Security teams, survey crews and research groups need to send heavy equipment where a person shouldn't go, over grass, gravel, kerbs and pavement. They want a remote-controlled tracked robot platform: a low, bare base with a flat top to which they fit their own equipment. It is driven by radio and turns by running its tracks at different speeds. It works in dry weather, often far from a workshop, so its owner must be able to take up wear with hand tools.

We are a small sheet-metal and welding shop with some machining. We'll build 100 a year, and there is money for one moulding tool at most. This is a middle-priced product: cost matters, but a breakdown in the field matters more.

| Need | Target or limit |
|---|---|
| Payload | 56 kg |
| Supply and power in hard work | 24 V, 380 W |
| Speed on level ground, laden | at least 1 m/s |
| Driving time on level ground, laden | at least 1.5 h |
| Slope, laden | 30°, for 20 s at a stretch |
| Turning, laden | on the spot, on pavement |
| Kerb | 100 mm |
| Clearance under the hull | at least 50 mm |
| Grounding | whole laden weight on one stone under the belly, no lasting damage |
| Free flat top | at least 600 x 200 mm |
| Outside size | at most 1,100 x 600 x 300 mm |
| Mass with batteries, no payload | at most 45 kg |
| Stopping | one button on the robot, or loss of radio, stops both tracks |
| Adjustment for wear | from outside, hand tools, hull closed |

**Design reasoning**

**What the ground asks of the motors**

I start with the laden weight. My budget for the robot is 34.5 kg, but the pieces add up to about 39 kg, so I use the higher figure: with 56 kg on top, 935 N.

Turning on the spot is the worst case. With 692 mm of track on the ground and a grip of 0.7, the scrubbing moment is 0.7 x 935 x 0.692 / 4 = 113 N m. At 358 mm between track centres and a 117.5 mm pitch radius, four driven wheels need 113 / 0.358 / 2 x 0.1175 = 18.6 N m each. At 290 mm between centres they would need 22.9. The 30° slope asks 935 x 0.5 x 0.1175 / 4 = 13.7 N m, before drag.

I choose a 52 mm planetary gear motor, 285 rpm, 1.07 N m rated and 7.8 N m at a 12.5 A limit. A 3:1 chain stage at 97% makes that 3.1 and 22.6 N m at the wheel. Motors straight on the wheels would save the chains, but 7.8 N m can't turn the robot. Two motors with chains would give 45 N m in all, against the 74 that the pivot needs. So there are four.

**Where four motors fit**

Two of these motors back to back are 275 mm long, and the hull is 248 mm wide inside. Widening the hull would push the tracks out. Instead, four box-shaped bridges stand out from the hull between the track's upper and lower runs. Each holds a motor's front end and also carries the side plate, so every wheel axle is held at both ends. A cantilevered axle would need no side plate, but would put all the wheel's load on a 3 mm hull wall.

The chains run outboard of the wheels, where they can be reached. ANSI 35 carries 7.8 / 0.0154 = 506 N at the limit, far below its breaking load. Tabs with 0.2 mm of play locate the motor wall in the bridge and the bridge in the hull, and so set the chain line before welding.

**Track and wheels**

The one mould goes to the track. Cut belting would need no tool, but each track has 92 inner lugs, or 18,400 a year to fasten by hand. The moulded loop has 46 pitches of 46.1 mm on an endless aramid ply. Its lugs carry 12 mm drive teeth and 16 mm guide blocks. The two rows are offset by half a pitch, so that the core parts straight.

The wheels can't have a mould, so each is two routed 20 mm polyethylene discs with 16 notches, and a spacer between them. The bolts clamp metal sleeves, not the plastic, which would creep and loosen them. The wheel with its track stands 253 mm high, which puts the front axle 126 mm up, above a 100 mm kerb.

Between the wheels, eight turned acetal rollers run in a smooth lane between the tooth rows. I leave out suspension: at this speed the rubber has to do.

**Axles that are tightened from outside**

The axles are C45, 15 mm in the middle with 12 mm bearing seats. If one wheel carries half the weight (467 N) and skids, the ground pushes it sideways with 0.7 x 467 = 327 N, 126.5 mm below the axle. The bearings are 72 mm apart, so the outer one takes 467 / 2 + 327 x 126.5 / 72 = 808 N upright and, at right angles, about 616 N of chain and track pull: 1,020 N. With a lever of 25 mm to the outer block, that gives 25.5 N m / 170 mm³ = 150 MPa against a yield of about 340, which leaves room for the track's initial tension. The shock of a drop off a kerb isn't in this sum: axles and bearings have yet to be worked out for it.

Each axle slides 8 mm either way. A nut inside the hull would mean opening the belly, so the axle's inner end is a stud that screws into a sliding block. A key in the outer end turns it and clamps the hull wall. Two M6 screws push the outer block. A third pushes the inner one, and is reached through a plugged slot in the lower bevel. The motor plates slide too, from 4.5 mm back to 8 mm out, and their bolts are reached through slots in the side plate.

Lifting the lugs over a rim takes about π x 16 = 50 mm of loop, and easing both axles from mid travel gives 32. So wheels and track go on and come off together.

**Sheet, welds and belly**

Hull, bridges and side plates are laser-cut 5052-H32, bent where needed and TIG-welded: 3 mm for most, 2 mm for bulkheads and deck, 6 mm where screws thread in or push. The motor walls and bridge frames are tapped after welding, so heat can't pull their threads out of place. Blocks, hubs and roller shafts are 6061, turned, milled or cut from plate.

Equipment is screwed to eight blind M6 clinch nuts in the roof, in two rows 180 mm apart, 160 and 280 mm either way from the middle. If the top were bare, an owner would drill it, and could hit the packs 7 mm below and start a fire. The nuts stand clear of the packs, and a label beside the stop button forbids drilling and limits the screws to 8 mm into the roof.

I count on four nuts and a centre of mass 250 mm up. Across a 30° slope, 56 kg then pulls two nuts with (275 x 250 - 476 x 90) / 180 / 2 = 72 N each. When one track drops off a kerb, the robot swings about the other. The equipment's centre, 179 mm beside that track's foot and 439 above it, falls 67 mm and the robot's own about 55: 549 x 0.067 + 385 x 0.055 = 58 J. If the middle stops in 5 mm, the swing stops in 5 / 179 = 0.028 rad; with 56 x 0.474² + 39 x 0.219² = 14.5 kg m², that is 58 / 0.028 / 14.5 = 143 rad/s².

With its weight, the equipment then pushes along the roof with 56 x 143 x 0.439 + 153 = 3.7 kN: 920 N a nut, or 920 / (8.75 x 2.2) = 48 MPa in the sheet. It presses down with only 56 x 143 x 0.179 + 527 = 2.0 kN, so two nuts are pulled with (3,700 x 250 - 2,000 x 90) / 180 / 2 = 2.1 kN each. Their bodies bear on the roof from below, 34 mm from its edge, and bend the 3 mm sheet with about 3 x 2,100 / (2π x 3²) x 1.33 x ln(2 x 34 / 5.5) = 370 MPa. It yields at 193, so the roof needs a stiffener under each row, which isn't in the model yet.

The belly cover is 4 mm with 22 flush screws. A plate on rows 213 mm apart gives 0.017 x 935 x 213² / 410,000 = 1.8 mm under the stone. The lowest lead hangs 6.3 mm above it. I estimate 120 MPa against a yield of 193, still to be tested.

**Power and stopping**

Each side has its own 24 V, 10 Ah pack, power board and 45 A controller, limited to 25 A, so packs are never paralleled. Power leads are 12 AWG, motor leads 14 AWG with slack for the slides. No cable crosses a turning joint.

The controllers allow 2.85 A a motor for ever and, above that, about 2,230 A²s over the rated heating. The stop button and the motor thermostats lie in series in the relay circuit. A brake relay then shorts the motors, with no fuse between them. The receiver has a fail-safe, and a link stops both controllers if either stops.

**Building and servicing it**

With the roof's nuts pressed in, the hull and bridges are welded, then tapped. Inner blocks go in through the hatch; motors, with plate and sprocket on, go in from outside. Two wheels laid into a track go on as one unit, followed by chains, rollers and side plate. Packs and the deck with its electronics go in from below, and the cover closes it.

**Check against the brief**

- Payload 56 kg: included in the loads above; missed round the roof's nuts when a track drops off a kerb, until the stiffeners are in. They, and the roof under equipment with a narrow foot, are then to be tested.
- 24 V, 380 W: met in bursts. That is 4 A a motor, allowed for nearly five minutes; without limit it is 4 x 2.85 x 24 = 274 W.
- Speed: 16 x 46.1 mm x 95 rpm = 1.17 m/s at rated load, met if drag stays under 105 N. To be tested.
- Driving time: 20 Ah / 11.4 A = 1.75 h at rated load. For 1.5 h, the brakes and electronics may draw 20 / 1.5 - 11.4 = 1.9 A. To be tested with the same drag.
- Slope: with 10% drag a motor takes about 9.5 A, allowed for 27 s. To be tested with the same drag.
- Pivot: 18.6 of 22.6 N m, for about 20 s. To be tested; grippier ground could stall it.
- Kerb: to be tested. A step above 126 mm meets the track over the axle, so I promise no stairs.
- Clearance: 58 mm under the belly, but missed right beside the tracks, where the ears that hold the rollers hang to 32 mm above the ground. 50 mm there takes rollers of 73 + 2 x 18 = 109 mm, whose bolts would run into the hull's floor: can the buyer live with 32?
- Grounding: to be tested.
- Flat top: 712 x 234 mm between the roller bolts' heads, met.
- Size: 961 mm with both axles out, 522 over the clamp bolts, 253 high; met.
- Mass: about 39 kg, which leaves 6 for the brakes and stiffeners; met so far, though over my own budget.
- Stopping: missed on a slope, where the robot creeps; on the level, to be tested.
- Adjustment from outside: met for tracks and chains.
- Cost: not costed; that must be done before release.

One weak spot I can't accept: there is no holding brake, and I estimate that the shorted motors let the laden robot creep at 0.5 m/s on 30°, so it mustn't be parked on a slope. Each motor must come with a spring-applied brake on a rear shaft, which two of them share with the encoder. Released only for driving, it must give 1.5 x 13.7 / 3 / 12 = 0.57 N m behind the 12:1 gearbox, to stop the robot as well as hold it; its room and current have to be worked out.

Another weak spot stays open: the motor windows and lamp holes are open, so the hull is neither dustproof nor watertight, and grit can reach the electronics. The windows need seals that let the motors slide, and the lamp holes need plugs. The plugs of one side's two motors can be swapped, but the two run in parallel, so that does no harm.

I have yet to put the brakes, stiffeners and seals into the model that follows, and its release waits for them and for the buyer's answer.

design.py (build123d, millimetres) builds the pieces and their assembly, and ends with product, the parts list, where each made piece names the folder of its shop programs. Its other words: bodies: what moves as one, the first standing still; joins: how the copies of a body hold; joints: a tree, each at 0 in the pose drawn; stops: copies that meet at the end of a range; couples: gears, screws, belts and cables; rolls: how it runs on the floor; cables: drawn only; order: each copy with the way it comes from, and how far; show: about six seconds of the product at work; along: threaded on before the wire is fixed; bends: pressed aside as the other moves; carries: the load of its use; yearly: how many are made in a year; spec: the ratings, loads, sizes and flows of such a product; drives: what moves each axis; tools: tool points with their payload. Part 1 of 3:

FILE: design.py
"""Heavy tracked robot platform: welded aluminium hull, two moulded tracks, four chain-driven wheels."""
import math

from build123d import *

# Pieces of a track unit are drawn with x along the robot, y upright from axle height and z outward.
# Sizes that end in _W are distances from the robot's middle plane, those in _H heights from the axles.

# Sheet
SHEET, THIN, MEDIUM, THICK = 3, 2, 4, 6
BEND_R, THIN_BEND_R = 4, 2
TAB_PLAY, CLOSE_PLAY = 0.4, 0.2  # the close play is for tabs that set the chain line
M4_CLEAR, M5_CLEAR, M8_CLEAR = 4.5, 5.5, 9
CLINCH_M4 = (5.4, 7.9)  # self-clinching nut: hole, body
GUIDE_D, GUIDE_LENGTH, GUIDE_SLOT = 7, 4.1, 7.3  # the shoulder of a DIN 923 M5x4 screw, and the slot that it runs in

# Weld beads
BEAD_LEG, BEAD_H, RIPPLE = 3.5, 1.2, (3, 0.3)  # the ripples' pitch and depth
BRIDGE_BEAD, EAR_BEAD, FRAME_BEAD, RIB_BEAD = 90, 42, (90, 6), (24, 10)  # length, and a flat bead's width
RIB_BEAD_X = 286

# Track
AXLE_X = 346
TRACK_W, TRACK_WIDTH = 179, 100
BELT_R, BELT_T = 116, 4.5
WHEEL_TEETH, RUN_PITCHES = 16, 15
TRACK_PITCH = 2 * AXLE_X / RUN_PITCHES
CORD_R = WHEEL_TEETH * TRACK_PITCH / 2 / math.pi  # on the wheels' pitch circle, under 2.8 of rubber on the ground side
CORD_T, CORD_WIDTH = 0.4, 94  # 3 of rubber covers each edge
PIN_MARK, PIN_MARKS = 2.5, (-39, -33, 33, 39)  # left between the cleats by the mould's pins, which hold the cord down
WHEEL_TURN = 9
STAGGER = 0.25  # of a pitch each way: the two rows of lugs alternate so that the mould's core parts straight
CLEAT_H, CLEAT_BASE, CLEAT_TOP, CLEAT_RAMP, CLEAT_R = 6, 12, 8, 4, 3.5
LUG_H, LUG_LENGTH, LUG_OUT, LUG_ANGLE = 16, 19, 43, 30
LUG_SLOPE = math.tan(math.radians(LUG_ANGLE))
TOOTH_H, TOOTH_BASE, TOOTH_TOP = 12, 15, 9  # between two teeth a roller still runs 7 deep in its lane
TOOTH_IN, TOOTH_TAPER = 10, 4  # the lane is 20 wide at the belt and 28 at the tips, which lead a roller in from 6.5 off its middle
AXLE_Z = BELT_R + BELT_T + CLEAT_H

# Hull
HULL_X, HULL_W, HULL_H = 404, 127, 62
NOSE_H, BEVEL = 35.5, 30
INNER_W = HULL_W - SHEET
DECK_END_X = HULL_X - (HULL_H - NOSE_H) / math.tan(math.radians(BEVEL))
SEAM = SHEET * math.tan(math.radians(45 - BEVEL / 2))  # open corner weld under each end face
EAR_ROOT_X, EAR_TIP, EAR_R, VALLEY_H, VALLEY_R = 100.5, (57, 98.5), 16, 63, 25
HATCH = (656, 192)
COVER, COVER_R = (700, 232), 10
COVER_T, COVER_SINK = MEDIUM, 9  # the belly: it bears the laden robot on a stone, and its ISO 10642 screws lie flush
COVER_PITCH = (85, 71)
COVER_HOLES = [(i * COVER_PITCH[0], (j - 1.5) * COVER_PITCH[1]) for i in range(-4, 5) for j in range(4) if abs(i) == 4 or j in (0, 3)]
COVER_STOP_D, COVER_STOP = 7.1, 5  # M4 clinch standoffs, on whose ends the cover seats
GASKET_T, GASKET_GAP = 3, COVER_STOP - SHEET  # squeezed by a third; it keeps out dust, since the holes in the nose are open

# Nose fittings: (up the bevel from the nose edge, y)
BRACKET_S, BRACKET_WIDTH = 28, 32
BRACKET_SCREWS = [(-9, 0), (9, 0)]
CHEEK_BASE, CHEEK_SHOULDER, CHEEK_TOP, CHEEK_H = 36, 15, 16, 27
CHEEK_HOLE, CHEEK_HOLE_H = 9, 16  # clear of the bend
LAMP_HOLE, LAMP_S, LAMP_Y = 12, 31, 74
AERIAL_D, AERIAL_LENGTH, AERIALS = 3, 32, [(21, -28), (39, -28)]
AERIAL_HOLE, AERIAL_BARB, AERIAL_COLLAR = 3.1, 4, 4.5

# Tail: the stop button stands on the upper bevel, to be struck from above; switch and jacks are in the end face
STOP_HOLE, STOP_S, SWITCH_HOLE = 22.3, 27, 16.2
JACK_HOLE, JACK_YS = 8.2, (-50, 50)
BUTTON_DEPTH, TAG_LENGTH, TAG_PITCH, JACK_DEPTH = 30, 7, 3.5, 13  # each button has two poles, one for each side
LABEL, LABEL_AT = (80, 30, 0.2), 65  # beside the stop button, where it shows with equipment on

# Roof: blind clinch nuts for the owner's equipment, clear of the packs and leads
ROOF_NUT, ROOF_NUT_LENGTHS = (6, 8.75, 11), (2.2, 13, 9)  # thread, hole, body; neck in the sheet, body, thread in the body
ROOF_NUTS = [(x, y) for x in (-280, -160, 160, 280) for y in (-90, 90)]

# Side plate
SIDE_W = 2 * TRACK_W - HULL_W
SIDE_OUTLINE, SIDE_R = [(250, HULL_H), (369, 52), (410, 28)], 6
SIGHT_SLOT, SIGHT_H = (56, 12), 14  # a key reaches the motor's plate bolts through them
RIB_X, RIB_H, RIB_DEPTH, RIB_END_R = 301.5, 32, 16, 10
RIB_TABS, RIB_TAB = (-240, -80, 80, 240), 40

# Bridges, which house the motors
BRIDGE_X, BRIDGE_LENGTH = 174.5, 100
FRAME_W = SIDE_W - THICK
BRIDGE_DEPTH = FRAME_W - HULL_W
SIDE_SCREW_PITCH, SIDE_SCREW_H = 41, 52
SIDE_SCREWS = [(i * SIDE_SCREW_PITCH, j * SIDE_SCREW_H) for i in (-1, 0, 1) for j in (-1, 1)] + [(-SIDE_SCREW_PITCH, 0)]
FRAME_BAR, FRAME_GAP = 17, 88
WELD_SLOT = (36, 3.5)
MOTOR_WALL_W = 197
WALL_INSET = 4.5  # the wall toward the wheel stands back from the slackened wheel
BRIDGE_WALL_X = BRIDGE_LENGTH / 2 - WALL_INSET - SHEET  # its inner face, from the bridge's middle
# Tabs set the chain line: the motor wall's stand in the shell and the bridge wall, and theirs in the hull wall. Length, height
SHELL_TAB, WALL_TABS, BACK_TABS, ARM_TABS = 24, (16, 40), (20, 30), (8, 51)
MOTOR_WINDOW = 53  # in motor wall and hull wall; the motor goes in through it from outside
CHAIN_NOTCH = (23, FRAME_GAP)  # for the chain and the motor plate
TAP_RELIEF = 7  # in the bridge wall, behind two of the side screws

# Tensioners
TRAVEL, CHAIN_WEAR = 8, 4.5  # an axle goes each way; its motor follows it out, and backs off for a chain worn by 1.7%
BLOCK_T, BLOCK_NOSE, BLOCK_TAIL, BLOCK_H, BLOCK_CHAMFER = 13, 28, 35, 40.5, 19
CLAMP_X, CLAMP_H = -9, 31.5
SET_SCREW_BORE = 12
FLANGE_X, FLANGE_TAB = 290, 40  # the tab is welded from behind, so that no bead lies under the jam nuts
TENSION_H, TENSION_LENGTH = 19, 40
# The axle screws into the inner block, and so clamps the hull wall between that and its collar: it is eased and locked from outside
INNER_BLOCK, INNER_BLOCK_T, INNER_LEG, INNER_R = (84, 26), 20, (16, 52), 6
BLOCK_GUIDE_X, OVERTRAVEL = 31, 0.5
INNER_SCREW_H, INNER_SCREW_LENGTH, INNER_FLANGE = -45, 50, (104, 18)  # it runs in the block's leg and bears on the flange
# A straight key reaches it through a slot in the lower bevel, which a plug shuts
KEY_SLOT, KEY_Y, PLUG_RIM, PLUG_BARB = (20, 8), INNER_W - INNER_BLOCK_T / 2, 2, 0.6
KEY_S = (-INNER_SCREW_H - NOSE_H + SHEET / 2 * math.cos(math.radians(BEVEL))) / math.sin(math.radians(BEVEL))  # down the bevel

# ANSI 35 chain and its sprockets
CHAIN_PITCH, CHAIN_BUSH, CHAIN_INNER, CHAIN_PLATE, CHAIN_HEIGHTS, CHAIN_PIN, CHAIN_WIDTH = 9.525, 5.08, 4.77, 1.27, (9, 7.8), 3.58, 11.8
CHAIN_LINKS, SMALL_TEETH, LARGE_TEETH = 55, 10, 30
CHAIN_CENTRES, CHAIN_W, SPROCKET_T = 163.9, 217, 4
TOOTH_CHAMFER = (CHAIN_PITCH / 8, CHAIN_PITCH / 2)  # on each side of the teeth, across and down from the tip, as in ANSI B29.1
HEAD_HOLE, LASER_PLAY = 9.5, 0.2  # the wheel bolts' heads pass through the sprocket; its bore has play on the hub
PINION_HUB_D, PINION_LENGTH, PINION_SCREW, PINION_PLAY = 20, 15, 10, 0.02
PINION_FLOAT = 1  # each way along the shaft's flat: it is set to a straightedge laid on the wheel sprocket
RATIO = LARGE_TEETH // SMALL_TEETH

# 52 mm planetary gear motor
MOTOR_D, GEARBOX_LENGTH, CAN_LENGTH, ENCODER_LENGTH = 52, 68.5, 69, 18
MOTOR_BOSS, ENCODER_SOCKET = (16, 5), (10, 5, 3)
PILOT_D, PILOT_H, MOTOR_PCD = 32, 3, 40
SHAFT_D, SHAFT_LENGTH, FLAT_LENGTH, FLAT_ACROSS = 12, 22, 15, 10
TERMINAL_X, TERMINAL_LENGTH = 13, 8
MOTOR_X, MOTOR_W = AXLE_X - CHAIN_CENTRES, MOTOR_WALL_W + THICK
MOTOR_TRAVEL, MOTOR_MID = TRAVEL + CHAIN_WEAR, (TRAVEL - CHAIN_WEAR) / 2
PINION_SEAT = PILOT_H + SHAFT_LENGTH - FLAT_LENGTH + PINION_FLOAT
PLATE_TAIL, PLATE_NOSE, PLATE_H = 46, 33, 42
# Two bolts clamp the plate where the chain's pull would lift it. They stand behind the side plate's slots, clear of the chain,
# so the chain is set from outside with the side plate on. Two guide screws, which stay tight, keep the other end down.
PLATE_BOLTS, PLATE_GUIDES = ([(x, -h), (x, h)] for x, h in ((150.5, 16), (200, 34)))
LAND_WIDTH, LAND_T = 12, GUIDE_LENGTH - 0.3  # the plate is milled to this thickness under the guide screws' heads, so that it slides whatever its sheet
PRY_X, PRY_H, PRY_NOTCH = 26, 11, 7  # a screwdriver through a slot of the side plate levers the plate back, in its own plane
FACE_SCREWS = [(MOTOR_PCD / 2 * math.cos(math.radians(a)), MOTOR_PCD / 2 * math.sin(math.radians(a))) for a in range(45, 360, 90)]
CAN_D = MOTOR_D - 0.6
THERMOSTAT, THERMOSTAT_CLIP, THERMOSTAT_W = (20, 6, 10), (0.6, 240), 73  # under the can, beside the brushes; its clip's thickness and wrap

# Wheel
DISC_T, FACE_R = 20, 99
RIM_T = DISC_T - (BELT_R - FACE_R) * LUG_SLOPE  # the rim's side is a cone: a lug's ramp bears on it on both sides of a notch and below it
NOTCH_DEPTH, NOTCH_MOUTH, NOTCH_FLOOR, NOTCH_R = TOOTH_H + 1, 16.5, 12.5, 3.5  # a tooth rolls in freely; a lug is too long to enter
CUTOUTS, CUTOUT_OUTER, CUTOUT_INNER = 9, (71, 15), (46, 7.5)  # centre's radius, own radius
WHEEL_SPACER_D, WHEEL_SPACER_T = 76, 20
WHEEL_BOLTS, WHEEL_BOLT_R = 4, 27  # four notches apart, so a disc is in step whichever way it is bolted on
SPROCKET_BOLT_TURN = 180 / WHEEL_BOLTS  # the sprocket's bolts stand between them
WHEEL_HALF = WHEEL_SPACER_T / 2 + DISC_T
LUG_PLAY = 0.6
LUG_ROOT_IN = WHEEL_SPACER_T / 2 + RIM_T + LUG_PLAY
LUG_TIP_IN = LUG_ROOT_IN + LUG_H * LUG_SLOPE
SLEEVE_D, SLEEVE_BORE, SLEEVE_HOLE = 10, 5.3, 10.1  # the bolts clamp metal sleeves, which drive the discs
HUB_D, HUB_BORE, HUB_FLANGE_D, HUB_PLAY = 36, 23, 65, 0.1
HUB_HALF = CHAIN_W + SPROCKET_T / 2 - TRACK_W
BEARING_BORE, BEARING_D, BEARING_B = 12, 28, 8  # 6001-2RS
HUB_SEAT = BEARING_D - 0.02  # P7, since the outer ring turns in aluminium
AXLE_D, AXLE_END_D, AXLE_PLAY = 15, 10, 0.05
AXLE_HALF = SIDE_W + SHEET - TRACK_W  # to the blocks
AXLE_END = BLOCK_T - 1
STUD_D, STUD_LENGTH, STUD_RELIEF, STUD_LEAD = 10, 21, (7.7, 3), 0.5  # M10 on the inner end, and the lead-in of its hole
STUD_GAP = 0.5  # the seat ends short of the inner block, so that the clamp squeezes the wall
AXLE_KEY, AXLE_SOCKET, SOCKET_DRILL = 5, 7, (5.1, 8.5)  # hexagon socket in the outer end, for 15 N m
SPACER_D, SPACER_BORE = 16, BEARING_BORE + 0.1
COLLAR_D, COLLAR_T, COLLAR_LENGTH = 26, 4, TRACK_W - HULL_W - HUB_HALF

# Rollers
ROLLER_X, ROLLER_H = 55.5, 80
ROLLER_D, ROLLER_TREAD, ROLLER_HUB_D, ROLLER_LENGTH, ROLLER_EDGE = 73, 18, 40, 44, 0.5  # the tread sinks 0.5 into the rubber
ROLLER_CHAMFER = (1.5, 4.5)  # across and down: it leans like the ends of the teeth, 2.3 clear of them
ROLLER_BEARING_BORE, ROLLER_BEARING_D, ROLLER_BEARING_B = 15, 24, 5  # 6802-2RS
ROLLER_SEAT, ROLLER_BORE = ROLLER_BEARING_D - 0.08, 20  # a press fit in acetal
ROLLER_SPACER_D, ROLLER_SPACER_BORE = 18, 15.25
ROLLER_SHAFT, ROLLER_SHAFT_D, ROLLER_THREAD, ROLLER_DRILL = SIDE_W - HULL_W, 17, 18, 23
ROLLER_PLAY = 0.8  # endwise; the acetal grows 0.3 more than its shaft in 30 K
ROLLER_SPACER = (ROLLER_SHAFT - ROLLER_LENGTH - ROLLER_PLAY) / 2

# Battery bay and electrics
PACK, PAD, PAD_GAP, PAD_Y = (231, 90, 63), (200, 40, 10), 6.8, 45
END_PAD, END_PAD_H = (160, 14), 50  # takes up the packs' tolerance in length
CEILING_H = HULL_H - SHEET
DECK_H = CEILING_H - PAD_GAP - PACK[2]  # its upper face
BULKHEAD_X, BULKHEAD_FLANGE, BULKHEAD_TAB = 117.5, 20, 24
BULKHEAD_MID_H, BULKHEAD_WINDOW, BULKHEAD_PITCH = 26, (56, 30), 76
LEAD_NOTCH, LEAD_NOTCH_H = 40, 36  # open toward the hatch: the packs' leads rise in it untouched
DECK_X, DECK_Y, DECK_LIP = BULKHEAD_X + BULKHEAD_FLANGE, PACK[1] + 2, 14
DECK_LIP_X, DECK_RELIEF = 100, 5
DECK_SCREWS = [(i * (BULKHEAD_X + 12.5), j * 74) for i in (-1, 1) for j in (-1, 1)]
STANDOFF_HOLE, STANDOFF = 4.2, 8
# Each side has a pack, a power board and a controller. Their places on the deck are the right side's; the left is turned half round.
BOARD, BOARD_T, BOARD_AT = (130, 80), 1.6, (57, 44)
BOARD_HOLES = [(x, y) for x in (-60, 0, 60) for y in (-35, 35)]
XT60, XT30 = ((15.5, 8.1, 24), 7.2, 4.5), ((10.2, 5.2, 20), 5, 1.8)  # size as mated, pitch, pin hole
XT60_FLAT, FLAT_BACK = ((15.5, 26, 8.4), 7.2, 2.7), 2  # XT60PW: it lies on the board, so the pack's leads stay high above the cover
XH_PITCH, XH_END, XH_DEPTH, XH_HEIGHT = 2.5, 2.45, 5.8, 10  # JST XH
PH, PH_PITCH = (5.9, 4.5, 8), 2  # JST PH
# The plugs differ in size, gender or number of ways; only a side's two motors, and their thermostats, can change places.
POWER_PLUGS = {"J1": ("Power plug", XT60_FLAT, 51.5, 5), "J2": ("Supply plug", XT60, -55, 3), "J3": ("Return plug", XT30, -50, -21),
               "J4": ("Motor plug", XT30, -15, -21), "J5": ("Motor plug", XT30, -15, -33)}
SIGNAL_PLUGS = {"J6": ("Switch plug", 3, 46, 34), "J7": ("Stop plug", 4, 31, 34), "J8": ("Charge plug", 2, 16, 34), "J9": ("Signal plug", 5, -45, 34)}
HEAT_PLUGS = {"J10": ("Thermostat plug", -10, 33), "J11": ("Thermostat plug", -19, 33)}
CONTROLLER, CONTROLLER_AT = (52, 74), (-58, 44)
CONTROLLER_HOLES = [(i * 22.5, j) for i in (-1, 1) for j in (17, -31)]
STRIP, STRIP_Y, STRIP_PITCH = (32, 14, 13), 30, 7.62
HEADER, HEADER_Y, HEADER_PITCH = (36, 7.6, 9), -32, 9
RECEIVER, RECEIVER_AT = (24, 44, 14), (-113, 37)
CLIP, CLIP_WINDOW, CLIPS = (20, 25, 7), (18, 3), [(-255, 66), (255, -42), (255, 42)]  # on the ceiling, for the aerials' and the tail's leads
BOARD_H = DECK_H - STANDOFF  # the face on the standoffs


def mirrored(quarter):
    """A whole outline from its corners in the first quadrant, listed clockwise."""
    half = quarter + [(x, -y) for x, y in reversed(quarter) if y]
    return half + [(-x, y) for x, y in reversed(half) if x]


def corners_at(sketch, x):
    return [v for v in sketch.vertices() if abs(abs(v.X) - x) < 0.01]


def plate_with_ears(end, radius):
    """The outline and the roller and tab holes that hull wall and side plate share."""
    with BuildSketch() as plate:
        Polygon(*reversed(mirrored([(0, VALLEY_H), EAR_TIP, (EAR_ROOT_X, HULL_H), *end])), align=None)
        fillet(corners_at(plate, 0), VALLEY_R)
        fillet(corners_at(plate, EAR_TIP[0]), EAR_R)
        fillet([v for x, _ in end for v in corners_at(plate, x)], radius)
        with GridLocations(2 * ROLLER_X, 2 * ROLLER_H, 2, 2):
            Circle(M8_CLEAR / 2, mode=Mode.SUBTRACT)
        with GridLocations(2 * FLANGE_X, 0, 2, 1):
            Rectangle(THICK + TAB_PLAY, FLANGE_TAB + TAB_PLAY, mode=Mode.SUBTRACT)
    return plate.sketch


def bent_section(outside, thickness, radius):
    """The section of a bent sheet, from the corners of its outer face listed clockwise."""
    points = [Vector(p) for p in outside]
    inward = [Vector((b - a).Y, -(b - a).X).normalized() for a, b in zip(points, points[1:])]
    centres = [p + (m + n) * (radius + thickness) / (1 + m.dot(n)) for p, m, n in zip(points[1:], inward, inward[1:])]
    with BuildSketch() as section:
        with BuildLine():
            for depth in 0, thickness:
                r, start = radius + thickness - depth, points[0] + inward[0] * depth
                for centre, m, n in zip(centres, inward, inward[1:]):
                    Line(start, centre - m * r)
                    start = centre - n * r
                    RadiusArc(centre - m * r, start, r)
                Line(start, points[-1] + inward[-1] * depth)
            for end in 0, -1:
                Line(points[end], points[end] + inward[end] * thickness)
        make_face()
    return section.sketch


NOSE = Plane((-HULL_X, 0, NOSE_H), x_dir=(math.cos(math.radians(BEVEL)), 0, math.sin(math.radians(BEVEL))),
             z_dir=(-math.sin(math.radians(BEVEL)), 0, math.cos(math.radians(BEVEL))))
TAIL = Plane((HULL_X, 0, NOSE_H), x_dir=(-NOSE.x_dir.X, 0, NOSE.x_dir.Z), z_dir=(-NOSE.z_dir.X, 0, NOSE.z_dir.Z))
REAR = Plane.YZ.offset(HULL_X)
CHIN = Plane((HULL_X, 0, -NOSE_H), x_dir=-NOSE.x_dir, z_dir=-NOSE.z_dir)  # the rear lower bevel
KEY_PLACES = [Rot(0, 0, turn) * CHIN.location * Pos(KEY_S, y, 0) for turn in (180, 0) for y in (-KEY_Y, KEY_Y)]


def nose_holes():
    with BuildSketch() as holes:
        with Locations((BRACKET_S, 0)), Locations(*BRACKET_SCREWS):
            Circle(M5_CLEAR / 2)
        with Locations((LAMP_S, -LAMP_Y), (LAMP_S, LAMP_Y)):
            Circle(LAMP_HOLE / 2)
        with Locations(*AERIALS):
            Circle(AERIAL_HOLE / 2)
    return holes.sketch


def rear_holes():
    with BuildSketch() as holes:
        for d, y in (SWITCH_HOLE, 0), *((JACK_HOLE, y) for y in JACK_YS):
            with Locations((y, 0)):
                Circle(d / 2)
    return holes.sketch


TOP_FOLD = [(-HULL_X, SEAM - NOSE_H), (-HULL_X, NOSE_H), (-DECK_END_X, HULL_H), (DECK_END_X, HULL_H), (HULL_X, NOSE_H), (HULL_X, SEAM - NOSE_H)]
BOTTOM_END = (HULL_X - SEAM * math.cos(math.radians(BEVEL)), -NOSE_H - SEAM * math.sin(math.radians(BEVEL)))
BOTTOM_FOLD = [BOTTOM_END, (DECK_END_X, -HULL_H), (-DECK_END_X, -HULL_H), (-BOTTOM_END[0], BOTTOM_END[1])]
BRIDGE_FOLD = [(BRIDGE_LENGTH / 2, -HULL_H), (-BRIDGE_LENGTH / 2, -HULL_H), (-BRIDGE_LENGTH / 2, HULL_H), (BRIDGE_LENGTH / 2, HULL_H)]
BULKHEAD_FOLD = [(BULKHEAD_FLANGE, DECK_H), (0, DECK_H), (0, CEILING_H)]
BRACKET_FOLD = [(BRACKET_WIDTH / 2, CHEEK_H), (BRACKET_WIDTH / 2, 0), (-BRACKET_WIDTH / 2, 0), (-BRACKET_WIDTH / 2, CHEEK_H)]
DECK_FOLD = [(DECK_Y + THIN, DECK_LIP), (DECK_Y + THIN, 0), (-DECK_Y - THIN, 0), (-DECK_Y - THIN, DECK_LIP)]


def make_hull_top():
    section, nose, rear = bent_section(TOP_FOLD, SHEET, BEND_R), nose_holes(), rear_holes()
    with BuildPart() as top:
        extrude(Plane.XZ * section, INNER_W, both=True)
        extrude(NOSE * nose, -SHEET, mode=Mode.SUBTRACT)
        extrude(REAR * rear, -SHEET, mode=Mode.SUBTRACT)
        with Locations(TAIL), Locations((STOP_S, 0)):
            Hole(STOP_HOLE / 2, SHEET)
        with Locations(*[(x, y, HULL_H) for x, y in ROOF_NUTS]):
            Hole(ROOF_NUT[1] / 2, SHEET)
    return top.part


def make_hull_bottom():
    section = bent_section(BOTTOM_FOLD, SHEET, BEND_R)
    with BuildPart() as bottom:
        extrude(Plane.XZ * section, INNER_W, both=True)
        with BuildSketch(Plane.XY.offset(-HULL_H)):
            RectangleRounded(*HATCH, COVER_R)
            with Locations(*COVER_HOLES):
                Circle(COVER_STOP_D / 2)
        extrude(amount=SHEET, mode=Mode.SUBTRACT)
        with BuildSketch(*KEY_PLACES):
            SlotOverall(*KEY_SLOT)
        extrude(amount=-SHEET, mode=Mode.SUBTRACT)
    return bottom.part


def make_hull_wall():
    outline = plate_with_ears([(DECK_END_X, HULL_H), (HULL_X, NOSE_H)], BEND_R + SHEET)
    with BuildPart() as wall:
        extrude(outline, SHEET)
        with BuildSketch():
            with GridLocations(2 * AXLE_X, 0, 2, 1):
                SlotCenterToCenter(2 * (TRAVEL + OVERTRAVEL), BEARING_BORE + TAB_PLAY)
                with GridLocations(2 * BLOCK_GUIDE_X, 0, 2, 1):
                    SlotCenterToCenter(2 * (TRAVEL + OVERTRAVEL), GUIDE_SLOT)
            with GridLocations(2 * (MOTOR_X + MOTOR_MID), 0, 2, 1):
                SlotCenterToCenter(MOTOR_TRAVEL, MOTOR_WINDOW)
            with GridLocations(2 * BRIDGE_X - BRIDGE_LENGTH + SHEET, 0, 2, 1):
                Rectangle(SHEET + CLOSE_PLAY, SHELL_TAB + CLOSE_PLAY)
            with GridLocations(2 * (BRIDGE_X + BRIDGE_WALL_X) + SHEET, 2 * WALL_TABS[1], 2, 2):
                Rectangle(SHEET + CLOSE_PLAY, WALL_TABS[0] + CLOSE_PLAY)
            with Locations((0, BULKHEAD_MID_H)), GridLocations(2 * BULKHEAD_X + THIN, 0, 2, 1):
                Rectangle(SHEET, BULKHEAD_TAB + TAB_PLAY)
        extrude(amount=SHEET, mode=Mode.SUBTRACT)
    return wall.part


def make_bulkhead():
    section = bent_section(BULKHEAD_FOLD, THIN, THIN_BEND_R)
    with BuildPart() as bulkhead:
        extrude(Plane.XZ * section, INNER_W, both=True)
        with BuildSketch(Plane.YZ), Locations((0, BULKHEAD_MID_H)):
            Rectangle(2 * HULL_W, BULKHEAD_TAB)
        extrude(amount=THIN)
        with BuildSketch(Plane.YZ):
            with Locations((0, BULKHEAD_MID_H)), GridLocations(2 * BULKHEAD_PITCH, 0, 2, 1):
                SlotOverall(*BULKHEAD_WINDOW)
            RectangleRounded(LEAD_NOTCH, 2 * LEAD_NOTCH_H, 8)
        extrude(amount=BULKHEAD_FLANGE, mode=Mode.SUBTRACT)
        with Locations(*[(x - BULKHEAD_X, y, DECK_H + THIN) for x, y in DECK_SCREWS if x > 0]):
            Hole(CLINCH_M4[0] / 2, THIN)
    return bulkhead.part


def make_nose_bracket():
    section = bent_section(BRACKET_FOLD, SHEET, BEND_R)
    with BuildPart() as bracket:
        extrude(Plane.YZ * section, CHEEK_BASE / 2, both=True)
        with BuildSketch(Plane.XZ):
            half = [(CHEEK_BASE / 2, 0), (CHEEK_BASE / 2, CHEEK_SHOULDER), (CHEEK_TOP / 2, CHEEK_H)]
            Polygon(*half, *[(-x, y) for x, y in reversed(half)], align=None)
            with Locations((0, CHEEK_HOLE_H)):
                Circle(CHEEK_HOLE / 2, mode=Mode.SUBTRACT)
        extrude(amount=BRACKET_WIDTH, both=True, mode=Mode.INTERSECT)
        with Locations(*BRACKET_SCREWS):
            Hole(M5_CLEAR / 2)
    return bracket.part


def make_bridge_shell():
    section, middle = bent_section(BRIDGE_FOLD, SHEET, BEND_R), MOTOR_WALL_W + THICK / 2 - HULL_W
    back = Plane.YZ.offset(-BRIDGE_LENGTH / 2)
    with BuildPart() as shell:
        extrude(section, BRIDGE_DEPTH, dir=(0, 0, 1))
        with BuildSketch(Plane.XZ), Locations((0, middle)):
            SlotOverall(*WELD_SLOT)
        extrude(amount=HULL_H, both=True, mode=Mode.SUBTRACT)
        with BuildSketch(back):
            Rectangle(SHELL_TAB, 2 * SHEET)
        extrude(amount=SHEET)
        with BuildSketch(back), Locations((0, middle)), GridLocations(2 * BACK_TABS[1], 0, 2, 1):
            Rectangle(BACK_TABS[0] + CLOSE_PLAY, THICK + CLOSE_PLAY)
        extrude(amount=SHEET, mode=Mode.SUBTRACT)
    return shell.part


def make_bridge_wall():
    with BuildPart() as wall:
        with BuildSketch():
            Rectangle(BRIDGE_DEPTH, 2 * CEILING_H, align=(Align.MIN, Align.CENTER))
            with GridLocations(0, 2 * WALL_TABS[1], 1, 2):
                Rectangle(2 * SHEET, WALL_TABS[0])
            with Locations((MOTOR_WALL_W + THICK / 2 - HULL_W, 0)), GridLocations(0, 2 * ARM_TABS[1], 1, 2):
                Rectangle(THICK + CLOSE_PLAY, ARM_TABS[0] + CLOSE_PLAY, mode=Mode.SUBTRACT)
            with Locations((BRIDGE_DEPTH, 0)):
                RectangleRounded(2 * CHAIN_NOTCH[0], CHAIN_NOTCH[1], 2, mode=Mode.SUBTRACT)
                with GridLocations(0, 2 * SIDE_SCREW_H, 1, 2):
                    RectangleRounded(2 * TAP_RELIEF, TAP_RELIEF, 2, mode=Mode.SUBTRACT)
        extrude(amount=SHEET)
    return wall.part


WALL_THREADS = [(x - BRIDGE_X, h) for x, h in PLATE_BOLTS + PLATE_GUIDES]


def make_motor_wall():
    back = SHEET - BRIDGE_LENGTH / 2
    with BuildPart() as wall:
        with BuildSketch() as outline:
            with Locations((back, 0)):
                Rectangle(BRIDGE_WALL_X - back, 2 * CEILING_H, align=(Align.MIN, Align.CENTER))
            fillet(outline.vertices().group_by(Axis.X)[0], BEND_R + 1)
            for x, (length, h) in (back, BACK_TABS), (BRIDGE_WALL_X, ARM_TABS):
                with Locations((x, -h), (x, h)):
                    Rectangle(2 * SHEET, length)
            with Locations((MOTOR_X - CHAIN_WEAR - BRIDGE_X, 0)):  # the window is open toward the wheel
                Circle(MOTOR_WINDOW / 2, mode=Mode.SUBTRACT)
                Rectangle(BRIDGE_LENGTH, MOTOR_WINDOW, align=(Align.MIN, Align.CENTER), mode=Mode.SUBTRACT)
        extrude(amount=THICK)
        with Locations(*WALL_THREADS):
            Hole(5 / 2)  # M5
    return wall.part


def make_bridge_frame():
    with BuildPart() as frame:
        with BuildSketch() as outline:
            Rectangle(BRIDGE_LENGTH, 2 * HULL_H)
            fillet(outline.vertices().group_by(Axis.X)[0], BEND_R + SHEET)
            with Locations((FRAME_BAR, 0)):
                RectangleRounded(BRIDGE_LENGTH, FRAME_GAP, 4, mode=Mode.SUBTRACT)
        extrude(amount=THICK)
        with Locations(*SIDE_SCREWS):
            Hole(5 / 2)  # M5
    return frame.part


def make_side_plate():
    outline = plate_with_ears(SIDE_OUTLINE, SIDE_R)
    with BuildPart() as plate:
        extrude(outline, SHEET)
        with BuildSketch():
            with GridLocations(2 * AXLE_X, 0, 2, 1):
                SlotCenterToCenter(2 * TRAVEL, SPACER_D + 1)
            with GridLocations(2 * (AXLE_X + CLAMP_X), 2 * CLAMP_H, 2, 2):
                RectangleRounded(2 * TRAVEL + M8_CLEAR, M8_CLEAR, 0.5)  # for the square neck of an ISO 8678 bolt
            with GridLocations(2 * BRIDGE_X, 2 * SIGHT_H, 2, 2):
                SlotOverall(*SIGHT_SLOT)
            with Locations(*[(end * (BRIDGE_X + x), h) for end in (-1, 1) for x, h in SIDE_SCREWS]):
                Circle(M5_CLEAR / 2)
            with Locations(*[(x, h) for x in RIB_TABS for h in (-RIB_H, RIB_H)]):
                Rectangle(RIB_TAB + TAB_PLAY, SHEET + TAB_PLAY)
        extrude(amount=SHEET, mode=Mode.SUBTRACT)
    return plate.part


def make_rib():
    with BuildPart() as rib:
        with BuildSketch() as outline:
            Rectangle(2 * RIB_X, RIB_DEPTH, align=(Align.CENTER, Align.MIN))
            fillet(outline.vertices().group_by(Axis.Y)[-1], RIB_END_R)
            with Locations(*[(x, 0) for x in RIB_TABS]):
                Rectangle(RIB_TAB, 2 * SHEET)
        extrude(amount=SHEET)
    return rib.part


def tabbed_flange(height, depth):
    with BuildSketch() as outline:
        Rectangle(height, depth, align=(Align.CENTER, Align.MIN))
        Rectangle(FLANGE_TAB, 2 * SHEET)
    return outline.sketch


def make_tension_flange():
    outline = tabbed_flange(2 * RIB_H - SHEET, RIB_DEPTH)
    with BuildPart() as flange:
        extrude(outline, THICK)
        with Locations((-TENSION_H, BLOCK_T / 2), (TENSION_H, BLOCK_T / 2)):
            Hole(6 / 2)  # M6
    return flange.part


def make_inner_flange():
    outline = tabbed_flange(*INNER_FLANGE)
    with BuildPart() as flange:
        extrude(outline, THICK)
    return flange.part


def make_inner_block():
    """Alike on both faces, so that it serves all four corners with its leg down."""
    tail, edge = -INNER_BLOCK[0] / 2, INNER_BLOCK[1] / 2
    with BuildPart() as block:
        with BuildSketch() as outline:
            Rectangle(*INNER_BLOCK)
            with Locations((tail, 0)):
                Rectangle(*INNER_LEG, align=(Align.MIN, Align.MAX))
            fillet(outline.vertices().filter_by(lambda v: v.X > tail + 1 and v.Y > -edge - 1), INNER_R)
        extrude(amount=INNER_BLOCK_T)
        Hole(STUD_D / 2)  # M10
        chamfer(block.edges().filter_by(GeomType.CIRCLE).filter_by(lambda e: e.is_closed), STUD_LEAD)
        with GridLocations(2 * BLOCK_GUIDE_X, 0, 2, 1):
            Hole(5 / 2)  # M5
        with Locations(Plane((tail, INNER_SCREW_H, INNER_BLOCK_T / 2), z_dir=(-1, 0, 0))):
            Hole(6 / 2, INNER_LEG[0])  # M6
    return block.part


def make_axle_block():
    with BuildPart() as block:
        with BuildSketch() as outline:
            with Locations((-BLOCK_TAIL, 0)):
                Rectangle(BLOCK_TAIL + BLOCK_NOSE, 2 * BLOCK_H, align=(Align.MIN, Align.CENTER))
            chamfer(outline.vertices().group_by(Axis.X)[-1], BLOCK_CHAMFER)
        extrude(amount=BLOCK_T)
        Hole(AXLE_END_D / 2)
        chamfer(block.edges().filter_by(GeomType.CIRCLE), 0.3)
        with Locations((CLAMP_X, -CLAMP_H), (CLAMP_X, CLAMP_H)):
            Hole(M8_CLEAR / 2)
        with Locations(Plane((BLOCK_NOSE, 0, BLOCK_T / 2), z_dir=(1, 0, 0))):
            CounterBoreHole(5 / 2, M5_CLEAR / 2, SET_SCREW_BORE, BLOCK_NOSE)  # M5 set screw
    return block.part


def turned(profile):
    """A half section (radius, z) on the plane that revolves about z."""
    with BuildSketch(Plane.XZ) as section:
        Polygon(*profile, align=None)
    return section.sketch


def both_ends(half):
    return [(r, -z) for r, z in reversed(half)] + half


STUD_START = AXLE_HALF - STUD_GAP + STUD_RELIEF[1]


def make_axle():
    seat, end, lead = BEARING_BORE / 2, (AXLE_END_D - AXLE_PLAY) / 2, 0.5  # 6001 seats
    shoulder, tip, neck, stud_tip = HUB_HALF - BEARING_B, AXLE_HALF + AXLE_END, AXLE_HALF - STUD_GAP, AXLE_HALF + STUD_LENGTH
    crest, root, bore, floor = STUD_D / 2, STUD_RELIEF[0] / 2, SOCKET_DRILL[0] / 2, tip - SOCKET_DRILL[1]
    seat_to = lambda z: [(AXLE_D / 2, shoulder), (seat, shoulder), (seat, z - lead), (seat - lead, z)]
    inner = seat_to(neck) + [(root, neck), (root, STUD_START), (crest, STUD_START), (crest, stud_tip - crest + root), (root, stud_tip), (0, stud_tip)]
    outer = seat_to(AXLE_HALF) + [(end, AXLE_HALF), (end, tip - lead), (end - lead, tip), (bore, tip), (bore, floor), (0, floor - bore / math.tan(math.radians(59)))]
    section = turned([(r, -z) for r, z in reversed(inner)] + outer)
    with BuildPart() as axle:
        revolve(section, Axis.Z)
        with BuildSketch(Plane.XY.offset(tip)):
            RegularPolygon(AXLE_KEY / 2, 6, major_radius=False)
        extrude(amount=-AXLE_SOCKET, mode=Mode.SUBTRACT)
    return axle.part


def sleeve(d, bore, length, edge=0):
    with BuildPart() as tube:
        with BuildSketch():
            Circle(d / 2)
            Circle(bore / 2, mode=Mode.SUBTRACT)
        extrude(amount=length)
        if edge:
            chamfer(tube.edges().filter_by(GeomType.CIRCLE).filter_by(lambda e: e.radius > (d + bore) / 4), edge)
    return tube.part


def make_axle_spacer():
    return sleeve(SPACER_D, SPACER_BORE, AXLE_HALF - HUB_HALF, 0.3)


def make_axle_collar():
    bore, nose, flange, edge = SPACER_BORE / 2, SPACER_D / 2, COLLAR_D / 2, 0.3  # the nose bears on the 6001's inner ring, the flange on the hull wall
    section = turned([(bore, 0), (flange - edge, 0), (flange, edge), (flange, COLLAR_T), (nose, COLLAR_T),
                      (nose, COLLAR_LENGTH - edge), (nose - edge, COLLAR_LENGTH), (bore, COLLAR_LENGTH)])
    with BuildPart() as collar:
        revolve(section, Axis.Z)
    return collar.part


def make_hub():
    outer, seat, lead = (HUB_D - HUB_PLAY) / 2, HUB_SEAT / 2, 0.5  # 6001 seats
    floor, face = HUB_HALF - BEARING_B, HUB_HALF - SPROCKET_T
    mouth = [(outer, HUB_HALF - lead), (outer - lead, HUB_HALF), (seat + lead, HUB_HALF), (seat, HUB_HALF - lead), (seat, floor), (HUB_BORE / 2, floor)]
    flange = [(outer, WHEEL_HALF), (HUB_FLANGE_D / 2, WHEEL_HALF), (HUB_FLANGE_D / 2, face), (outer, face)]
    section = turned([(r, -z) for r, z in reversed(mouth)] + flange + mouth)
    with BuildPart() as hub:
        revolve(section, Axis.Z)
        with PolarLocations(WHEEL_BOLT_R, WHEEL_BOLTS):
            Hole(M5_CLEAR / 2)
        with PolarLocations(WHEEL_BOLT_R, WHEEL_BOLTS, SPROCKET_BOLT_TURN):
            Hole(5 / 2)  # M5, for the sprocket
    return hub.part


def hub_holes(bore, wheel_hole, sprocket_hole=0):
    with BuildSketch() as holes:
        Circle(bore / 2)
        with PolarLocations(WHEEL_BOLT_R, WHEEL_BOLTS):
            Circle(wheel_hole / 2)
        if sprocket_hole:
            with PolarLocations(WHEEL_BOLT_R, WHEEL_BOLTS, SPROCKET_BOLT_TURN):
                Circle(sprocket_hole / 2)
    return holes.sketch


def teardrop():
    (far, big), (near, small) = CUTOUT_OUTER, CUTOUT_INNER
    lean = math.asin((big - small) / (far - near))
    touch = lambda x, r, side: (x - r * math.sin(lean), side * r * math.cos(lean))
    with BuildSketch() as drop:
        with BuildLine():
            ThreePointArc(touch(far, big, -1), (far + big, 0), touch(far, big, 1))
            Line(touch(far, big, 1), touch(near, small, 1))
            ThreePointArc(touch(near, small, 1), (near - small, 0), touch(near, small, -1))
            Line(touch(near, small, -1), touch(far, big, -1))
        make_face()
    return drop.sketch


def notch():
    """The gap for one drive tooth, drawn on past the rim."""
    floor, flare = BELT_R - NOTCH_DEPTH, (NOTCH_MOUTH - NOTCH_FLOOR) / 2
    with BuildSketch() as gap:
        Polygon((floor, -NOTCH_FLOOR / 2), (BELT_R + NOTCH_DEPTH, -NOTCH_MOUTH / 2 - flare),
                (BELT_R + NOTCH_DEPTH, NOTCH_MOUTH / 2 + flare), (floor, NOTCH_FLOOR / 2), align=None)
        fillet(gap.vertices().group_by(Axis.X)[0], NOTCH_R)
    return gap.sketch


def make_wheel_disc():
    holes, drop, gap = hub_holes(HUB_D, SLEEVE_HOLE, M5_CLEAR), teardrop(), notch()  # the small holes clear the tips of the sprocket's bolts
    section = turned([(0, 0), (BELT_R, 0), (BELT_R, RIM_T), (FACE_R, DISC_T), (0, DISC_T)])
    with BuildPart() as disc:
        revolve(section, Axis.Z)
        with BuildSketch():
            add(holes)
            with PolarLocations(0, CUTOUTS):
                add(drop)
            with PolarLocations(0, WHEEL_TEETH, STAGGER * 360 / WHEEL_TEETH):
                add(gap)
        extrude(amount=DISC_T, mode=Mode.SUBTRACT)
    return disc.part


def make_wheel_spacer():
    holes = hub_holes(HUB_D, SLEEVE_HOLE)
    with BuildPart() as spacer:
        with BuildSketch():
            Circle(WHEEL_SPACER_D / 2)
            add(holes, mode=Mode.SUBTRACT)
        extrude(amount=WHEEL_SPACER_T)
    return spacer.part


def make_wheel_ring():
    holes = hub_holes(HUB_D + LASER_PLAY, M5_CLEAR)
    with BuildPart() as ring:
        with BuildSketch():
            Circle(WHEEL_SPACER_D / 2)
            add(holes, mode=Mode.SUBTRACT)
        extrude(amount=SHEET)
    return ring.part


def pitch_radius(teeth):
    return CHAIN_PITCH / 2 / math.sin(math.pi / teeth)


def tip_radius(teeth):
    return CHAIN_PITCH / 2 * (0.6 + 1 / math.tan(math.pi / teeth))


def sprocket_teeth(teeth):
    """Teeth for ANSI 35 chain, with gaps in the middle of what ISO 606 allows: a round seat for each bush, and flanks that open from it."""
    seat, wrap, step = 0.505 * CHAIN_BUSH + 0.06, 130 - 90 / teeth, 360 / teeth
    flank = CHAIN_BUSH * (0.06 * (teeth + 2) + 0.004 * (teeth ** 2 + 180))
    centre, toward = Vector(pitch_radius(teeth), 0), Vector(-1, 0).rotate(Axis.Z, -wrap / 2)
    toe, pivot, top = centre + toward * seat, centre + toward * (seat + flank), tip_radius(teeth)
    tip = (pivot.normalized() * top).rotate(Axis.Z, -math.degrees(math.acos((top ** 2 + pivot.length ** 2 - flank ** 2) / (2 * top * pivot.length))))
    flip = lambda p: Vector(p.X, -p.Y)
    with BuildSketch() as wheel:
        with BuildLine():
            for k in range(teeth):
                at = lambda p, more=0: p.rotate(Axis.Z, (k + more) * step)
                RadiusArc(at(flip(tip)), at(flip(toe)), -flank)
                ThreePointArc(at(flip(toe)), at(centre - Vector(seat, 0)), at(toe))
                RadiusArc(at(toe), at(tip), -flank)
                Line(at(tip), at(flip(tip), 1))
        make_face()
    return wheel.sketch


def toothed_disc(teeth):
    """The teeth with both sides chamfered, so that they lead the link plates on."""
    outline, top, (across, down) = sprocket_teeth(teeth), tip_radius(teeth), TOOTH_CHAMFER
    past = 1.25  # the chamfers are drawn on past the tips
    sides = [(top - down, 0), (top - down + past * down, past * across)]
    blank = turned([(0, 0), *sides, *[(r, SPROCKET_T - z) for r, z in reversed(sides)], (0, SPROCKET_T)])
    with BuildPart() as disc:
        extrude(outline, SPROCKET_T, dir=(0, 0, 1))
        revolve(blank, Axis.Z, mode=Mode.INTERSECT)
    return disc.part


def sprocket_holes():
    return hub_holes(HUB_D + LASER_PLAY, HEAD_HOLE, M5_CLEAR)


def make_wheel_sprocket():
    teeth, holes = toothed_disc(LARGE_TEETH), sprocket_holes()
    with BuildPart() as sprocket:
        add(teeth)
        extrude(holes, SPROCKET_T, mode=Mode.SUBTRACT)
    return sprocket.part


PLATE_LANDS = [(x - MOTOR_X - MOTOR_MID, h) for x, h in PLATE_GUIDES]


def make_motor_plate():
    with BuildPart() as plate:
        with BuildSketch():
            with Locations((-PLATE_TAIL, 0)):
                RectangleRounded(PLATE_TAIL + PLATE_NOSE, 2 * PLATE_H, 5, align=(Align.MIN, Align.CENTER))
            Circle((PILOT_D + 0.3) / 2, mode=Mode.SUBTRACT)  # the 52 mm gear motor's pilot
            with Locations((PLATE_NOSE, 0)), GridLocations(0, 2 * PRY_H, 1, 2):
                RectangleRounded(2 * (PLATE_NOSE - PRY_X), PRY_NOTCH, 2, mode=Mode.SUBTRACT)
            for screws, width in (PLATE_BOLTS, M5_CLEAR), (PLATE_GUIDES, GUIDE_SLOT):
                with Locations(*[(x - MOTOR_X - MOTOR_MID, h) for x, h in screws]):
                    SlotCenterToCenter(MOTOR_TRAVEL, width, mode=Mode.SUBTRACT)
        extrude(amount=MEDIUM)
        with BuildSketch(Plane.XY.offset(LAND_T)), Locations(*PLATE_LANDS):
            SlotCenterToCenter(MOTOR_TRAVEL, LAND_WIDTH)
        extrude(amount=MEDIUM, mode=Mode.SUBTRACT)
        with Locations(*FACE_SCREWS):
            Hole(M5_CLEAR / 2)
    return plate.part


def make_roller():
    edge, end, seat = ROLLER_EDGE, ROLLER_LENGTH / 2, ROLLER_SEAT / 2  # 6802 seats
    across, down = ROLLER_CHAMFER
    half = [(ROLLER_D / 2, ROLLER_TREAD / 2 - across), (ROLLER_D / 2 - down, ROLLER_TREAD / 2), (ROLLER_HUB_D / 2, ROLLER_TREAD / 2),
            (ROLLER_HUB_D / 2, end - edge), (ROLLER_HUB_D / 2 - edge, end),
            (seat + edge, end), (seat, end - edge), (seat, end - ROLLER_BEARING_B), (ROLLER_BORE / 2, end - ROLLER_BEARING_B)]
    section = turned(both_ends(half))
    with BuildPart() as roller:
        revolve(section, Axis.Z)
    return roller.part


def make_roller_shaft():
    r, shoulder, tip, lead = ROLLER_BEARING_BORE / 2, ROLLER_LENGTH / 2 - ROLLER_BEARING_B, ROLLER_SHAFT / 2, 0.5  # 6802 seats
    core = 6.8 / 2  # M8
    point = core / math.tan(math.radians(59))
    section = turned(both_ends([(ROLLER_SHAFT_D / 2, shoulder), (r, shoulder), (r, tip - lead), (r - lead, tip), (4, tip), (4, tip - ROLLER_THREAD),
                                (core, tip - ROLLER_THREAD), (core, tip - ROLLER_DRILL), (0, tip - ROLLER_DRILL - point)]))
    with BuildPart() as shaft:
        revolve(section, Axis.Z)
    return shaft.part


def make_roller_spacer():
    return sleeve(ROLLER_SPACER_D, ROLLER_SPACER_BORE, ROLLER_SPACER, 0.3)


def round_the_track(offset):
    """One place a pitch on the belt's inner face, y pointing outward."""
    step, places = 360 / WHEEL_TEETH, []
    for k in range(WHEEL_TEETH // 2 + RUN_PITCHES):
        u = k + WHEEL_TURN / step + offset
        on_run = max(u - WHEEL_TEETH / 2, 0)
        places.append(Pos(AXLE_X, 0) * Rot(0, 0, (u - on_run) * step - 180) * Pos(-on_run * TRACK_PITCH, BELT_R))
    return places + [Rot(0, 0, 180) * place for place in places]


def make_track_cord():
    with BuildPart() as cord:
        with BuildSketch():
            SlotCenterToCenter(2 * AXLE_X, 2 * CORD_R + CORD_T)
            SlotCenterToCenter(2 * AXLE_X, 2 * CORD_R - CORD_T, mode=Mode.SUBTRACT)
        extrude(amount=CORD_WIDTH / 2, both=True)
    return cord.part

def make_track():
    cord = make_track_cord()
    root = 1  # how far each block reaches into the belt
    with BuildPart() as cleat:
        with BuildSketch() as section:
            Polygon((-CLEAT_BASE / 2, BELT_T - root), (CLEAT_BASE / 2, BELT_T - root), (CLEAT_TOP / 2, BELT_T + CLEAT_H), (-CLEAT_TOP / 2, BELT_T + CLEAT_H), align=None)
            fillet(section.vertices().group_by(Axis.Y)[-1], CLEAT_R)
        extrude(amount=TRACK_WIDTH / 2, both=True)
        with BuildSketch(Plane.YZ):
            Polygon(*both_ends([(BELT_T + CLEAT_H + root, TRACK_WIDTH / 2 - CLEAT_RAMP), (BELT_T - root, TRACK_WIDTH / 2 - root / 2)]), align=None)
        extrude(amount=CLEAT_BASE, both=True, mode=Mode.INTERSECT)
    with BuildPart() as lug:
        with BuildSketch():  # the tooth that the wheel drives
            Polygon((-TOOTH_TOP / 2, -TOOTH_H), (TOOTH_TOP / 2, -TOOTH_H), (TOOTH_BASE / 2, root), (-TOOTH_BASE / 2, root), align=None)
        extrude(amount=LUG_TIP_IN)
        with BuildSketch(Plane.YZ):  # its tapered end, toward the rollers' lane
            Polygon((root, TOOTH_IN - root * TOOTH_TAPER / TOOTH_H), (root, LUG_OUT), (-TOOTH_H, LUG_OUT), (-TOOTH_H, TOOTH_IN + TOOTH_TAPER), align=None)
        extrude(amount=LUG_LENGTH, both=True, mode=Mode.INTERSECT)
        with BuildSketch(Plane.YZ):  # the guide block
            Polygon((root, LUG_ROOT_IN - root * LUG_SLOPE), (root, LUG_OUT), (-LUG_H, LUG_OUT), (-LUG_H, LUG_TIP_IN), align=None)
        extrude(amount=LUG_LENGTH / 2, both=True)
    with BuildPart() as pins:
        with BuildSketch(Plane.XZ.offset(BELT_R - CORD_R)), Locations(*[(0, w) for w in PIN_MARKS]):
            Circle(PIN_MARK / 2)
        extrude(amount=-BELT_T)
    with BuildPart() as track:
        with BuildSketch():
            SlotCenterToCenter(2 * AXLE_X, 2 * (BELT_R + BELT_T))
            SlotCenterToCenter(2 * AXLE_X, 2 * BELT_R, mode=Mode.SUBTRACT)
        extrude(amount=TRACK_WIDTH / 2, both=True)
        with Locations(*round_the_track(-STAGGER)):
            add([cleat.part, Rot(0, 180, 0) * lug.part])
        with Locations(*round_the_track(STAGGER)):
            add(lug.part)
            add(pins.part, mode=Mode.SUBTRACT)
        add(cord, mode=Mode.SUBTRACT)
    return track.part


def make_deck():
    section = bent_section(DECK_FOLD, THIN, THIN_BEND_R)
    with BuildPart() as deck:
        extrude(Plane.YZ * section, DECK_LIP_X, both=True)
        with BuildSketch():
            Rectangle(2 * DECK_X, 2 * (DECK_Y - DECK_RELIEF))
        extrude(amount=THIN)
        with Locations(*DECK_SCREWS):
            Hole(M4_CLEAR / 2, THIN)
        with Locations(*STANDOFFS):
            Hole(STANDOFF_HOLE / 2, THIN)
    return deck.part


def make_cover():
    with BuildPart() as cover:
        with BuildSketch():
            RectangleRounded(*COVER, COVER_R)
        extrude(amount=COVER_T)
        with Locations(*[(x, y, COVER_T) for x, y in COVER_HOLES]):
            CounterSinkHole(M4_CLEAR / 2, COVER_SINK / 2, counter_sink_angle=90)
    return cover.part


def make_gasket():
    with BuildPart() as gasket:
        with BuildSketch():
            RectangleRounded(*COVER, COVER_R)
            RectangleRounded(*HATCH, COVER_R, mode=Mode.SUBTRACT)
            with Locations(*COVER_HOLES):
                Circle((COVER_STOP_D + 0.9) / 2, mode=Mode.SUBTRACT)
        extrude(amount=GASKET_T)
    return gasket.part


def make_battery_pad():
    with BuildPart() as pad:
        with BuildSketch():
            RectangleRounded(*PAD[:2], 5)
        extrude(amount=PAD[2])
    return pad.part


def make_end_pad():
    with BuildPart() as pad:
        with BuildSketch():
            RectangleRounded(*END_PAD, 2)
        extrude(amount=GASKET_T)
    return pad.part


def make_power_board():
    with BuildPart() as board:
        with BuildSketch():
            RectangleRounded(*BOARD, 3)
        extrude(amount=BOARD_T)
        with Locations(*BOARD_HOLES):
            Hole(3.2 / 2)
        for _, (_, pitch, pin), x, y in POWER_PLUGS.values():
            with Locations((x, y)), GridLocations(0, pitch, 1, 2):
                Hole(pin / 2)  # XT60 and XT30 pins
    return board.part


# Weld beads, along z
def rippled(length, radius):
    pitch, depth = RIPPLE
    starts = [k * pitch - length / 2 for k in range(round(length / pitch))]
    return turned([(0, -length / 2), *(p for z in starts for p in ((radius - depth, z + depth), (radius, z + pitch - depth))), (0, length / 2)])


def make_fillet_bead(length):
    """In the corner between two faces, on +x and +y."""
    section = rippled(length, BEAD_LEG)
    with BuildPart() as bead:
        revolve(section, Axis.Z, 90)
    return bead.part


def make_flat_bead(length, width):
    """On a flat face, standing toward +y."""
    radius = (width ** 2 / 4 + BEAD_H ** 2) / (2 * BEAD_H)
    section = Pos(0, BEAD_H - radius) * rippled(length, radius)
    with BuildPart() as bead:
        revolve(section, Axis((0, BEAD_H - radius, 0), (0, 0, 1)), 180)
        split(bisect_by=Plane.ZX)
    return bead.part


# Bought units
UP = (Align.CENTER, Align.CENTER, Align.MIN)
DOWN = (Align.CENTER, Align.CENTER, Align.MAX)


def make_gear_motor():
    back = GEARBOX_LENGTH + CAN_LENGTH
    with BuildPart() as motor:
        Cylinder(MOTOR_D / 2, GEARBOX_LENGTH, align=DOWN)
        Cylinder(PILOT_D / 2, PILOT_H, align=UP)
        with Locations((0, 0, -GEARBOX_LENGTH)):
            Cylinder(CAN_D / 2, CAN_LENGTH, align=DOWN)
        with Locations((0, 0, -back)):
            Cylinder(MOTOR_BOSS[0] / 2, MOTOR_BOSS[1], align=DOWN)
            with GridLocations(2 * TERMINAL_X, 0, 2, 1):
                Box(0.8, 4.8, TERMINAL_LENGTH, align=DOWN)
        with BuildSketch(Plane.XZ), Locations((0, 19 - back)), GridLocations(21, 0, 2, 1):
            SlotOverall(16, 8)  # vents
        vents = extrude(amount=MOTOR_D, both=True, mode=Mode.PRIVATE)
        add(vents - Cylinder(MOTOR_D / 2 - 2.5, 2 * back, mode=Mode.PRIVATE), mode=Mode.SUBTRACT)
        with Locations(*FACE_SCREWS):
            Hole(5 / 2, 10)
        with Locations((0, 0, PILOT_H)):
            Hole(SHAFT_D / 2 + 0.03, 20)
    return motor.part


def make_encoder_motor():
    """As sold: the rotor's rear shaft carries a magnet ring, which two Hall sensors read under a cap on the end bell."""
    plain = make_gear_motor()
    with BuildPart() as cap:
        Cylinder(CAN_D / 2, ENCODER_LENGTH, align=DOWN)
        chamfer(cap.edges().group_by(Axis.Z)[0], 2)
        with GridLocations(2 * TERMINAL_X, 0, 2, 1):
            Hole(3.5)  # the motor's leads come out here
        with Locations((0, 0, -ENCODER_LENGTH)):
            Box(*ENCODER_SOCKET, align=DOWN)
    with BuildPart() as motor:
        add(plain)
        with Locations((0, 0, -GEARBOX_LENGTH - CAN_LENGTH)):
            add(cap.part)
    return motor.part


def make_thermostat():
    """A bimetal switch, which its spring clip presses on the motor's can."""
    (length, height, width), (strip, wrap) = THERMOSTAT, THERMOSTAT_CLIP
    with BuildPart() as thermostat:
        Cylinder(CAN_D / 2 + strip, width)
        with Locations((0, -CAN_D / 2 - height, 0)):
            Box(length, CAN_D / 2, width, align=(Align.CENTER, Align.MIN, Align.CENTER))
        Cylinder(CAN_D / 2, width, mode=Mode.SUBTRACT)
        split(bisect_by=Plane.XZ.offset(CAN_D / 2 * math.cos(math.radians(wrap / 2))))
    return thermostat.part


def make_motor_shaft():
    with BuildPart() as shaft:
        with BuildSketch(Plane.XY.offset(PILOT_H - 19.9)):
            Circle(SHAFT_D / 2 - 0.01)
        extrude(amount=19.9 + SHAFT_LENGTH)
        with Locations((FLAT_ACROSS, 0, PILOT_H + SHAFT_LENGTH)):
            Box(SHAFT_D, SHAFT_D, FLAT_LENGTH, align=DOWN, mode=Mode.SUBTRACT)
    return shaft.part


def make_motor_sprocket():
    teeth = toothed_disc(SMALL_TEETH)
    with BuildPart() as sprocket:
        Cylinder(PINION_HUB_D / 2, PINION_LENGTH, align=UP)
        with Locations((0, 0, CHAIN_W - SPROCKET_T / 2 - MOTOR_W - PINION_SEAT)):
            add(teeth)
        with BuildSketch():  # the D bore takes the torque; the set screw only keeps the sprocket in line
            Circle(SHAFT_D / 2)
            with Locations((FLAT_ACROSS + PINION_PLAY, 0)):
                Rectangle(SHAFT_D, SHAFT_D, mode=Mode.SUBTRACT)
        extrude(amount=PINION_LENGTH, mode=Mode.SUBTRACT)
        with BuildSketch(Plane.YZ), Locations((0, PINION_SCREW)):
            Circle(5 / 2)
        extrude(amount=PINION_HUB_D, mode=Mode.SUBTRACT)
    return sprocket.part


def chain_pin(u):
    """Where the chain is, u links on from the far side of the wheel sprocket, which is at the origin."""
    u %= CHAIN_LINKS
    if u > CHAIN_LINKS / 2:
        back = chain_pin(CHAIN_LINKS - u)
        return Vector(back.X, -back.Y)
    large, small = Vector(pitch_radius(LARGE_TEETH), 0), Vector(pitch_radius(SMALL_TEETH), 0)
    wrap = 90 + math.degrees(math.asin((large.X - small.X) / CHAIN_CENTRES))
    leaves, lands = wrap * LARGE_TEETH / 360, CHAIN_LINKS / 2 - (180 - wrap) * SMALL_TEETH / 360
    on_large = large.rotate(Axis.Z, min(u, leaves) * 360 / LARGE_TEETH)
    on_small = small.rotate(Axis.Z, 180 - (CHAIN_LINKS / 2 - max(u, lands)) * 360 / SMALL_TEETH) - Vector(CHAIN_CENTRES, 0)
    return on_large + (on_small - on_large) * min(max((u - leaves) / (lands - leaves), 0), 1)


def make_chain():
    pins = [chain_pin(k + WHEEL_TURN * LARGE_TEETH / 360) for k in range(CHAIN_LINKS)]
    links = [Location((a + b) / 2, math.degrees(math.atan2((b - a).Y, (b - a).X))) for a, b in zip(pins, pins[1:] + pins[:1])]
    plates = []
    for layer, height in enumerate(CHAIN_HEIGHTS):
        with BuildPart() as pair:
            with BuildSketch(Plane.XY.offset(CHAIN_INNER / 2 + layer * CHAIN_PLATE)):
                with GridLocations(CHAIN_PITCH, 0, 2, 1):
                    Circle(height / 2)
                Rectangle(CHAIN_PITCH, height * 0.7)
            extrude(amount=CHAIN_PLATE)
            mirror(about=Plane.XY)
        plates += [link * pair.part for link in links[layer::2]]
    with BuildPart() as pin:
        Cylinder(CHAIN_BUSH / 2, CHAIN_INNER)
        Cylinder(CHAIN_PIN / 2, CHAIN_WIDTH)
    with BuildPart() as chain:
        add(plates + [Pos(p) * pin.part for p in pins])
    return chain.part


def make_battery():
    with BuildPart() as pack:
        with BuildSketch():
            RectangleRounded(*PACK[:2], 16)
        extrude(amount=PACK[2])
    return pack.part


def make_controller():
    with BuildPart() as controller:
        Box(*CONTROLLER, BOARD_T, align=UP)
        with Locations((0, 0, BOARD_T)):
            with Locations((0, STRIP_Y)):
                Box(*STRIP, align=UP)
            with Locations((0, HEADER_Y)):
                Box(*HEADER, align=UP)
            with Locations((0, -6)):
                Box(46, 32, 4, align=UP)  # heat sink
                with GridLocations(4.4, 0, 11, 1):
                    Box(2, 32, 13, align=UP)
            with Locations((0, 16.5)), GridLocations(8, 0, 4, 1):
                Cylinder(3.5, 11, align=UP)  # capacitors
        with Locations(*CONTROLLER_HOLES):
            Hole(3.2 / 2)
    return controller.part


def make_receiver():
    with BuildPart() as receiver:
        with BuildSketch():
            RectangleRounded(*RECEIVER[:2], 2)
        extrude(amount=RECEIVER[2])
    return receiver.part


def make_plug(size):
    with BuildPart() as plug:
        Box(*size, align=UP)
        chamfer(plug.edges().filter_by(Axis.Z).group_by(Axis.X)[0], size[1] / 4)  # its key
    return plug.part
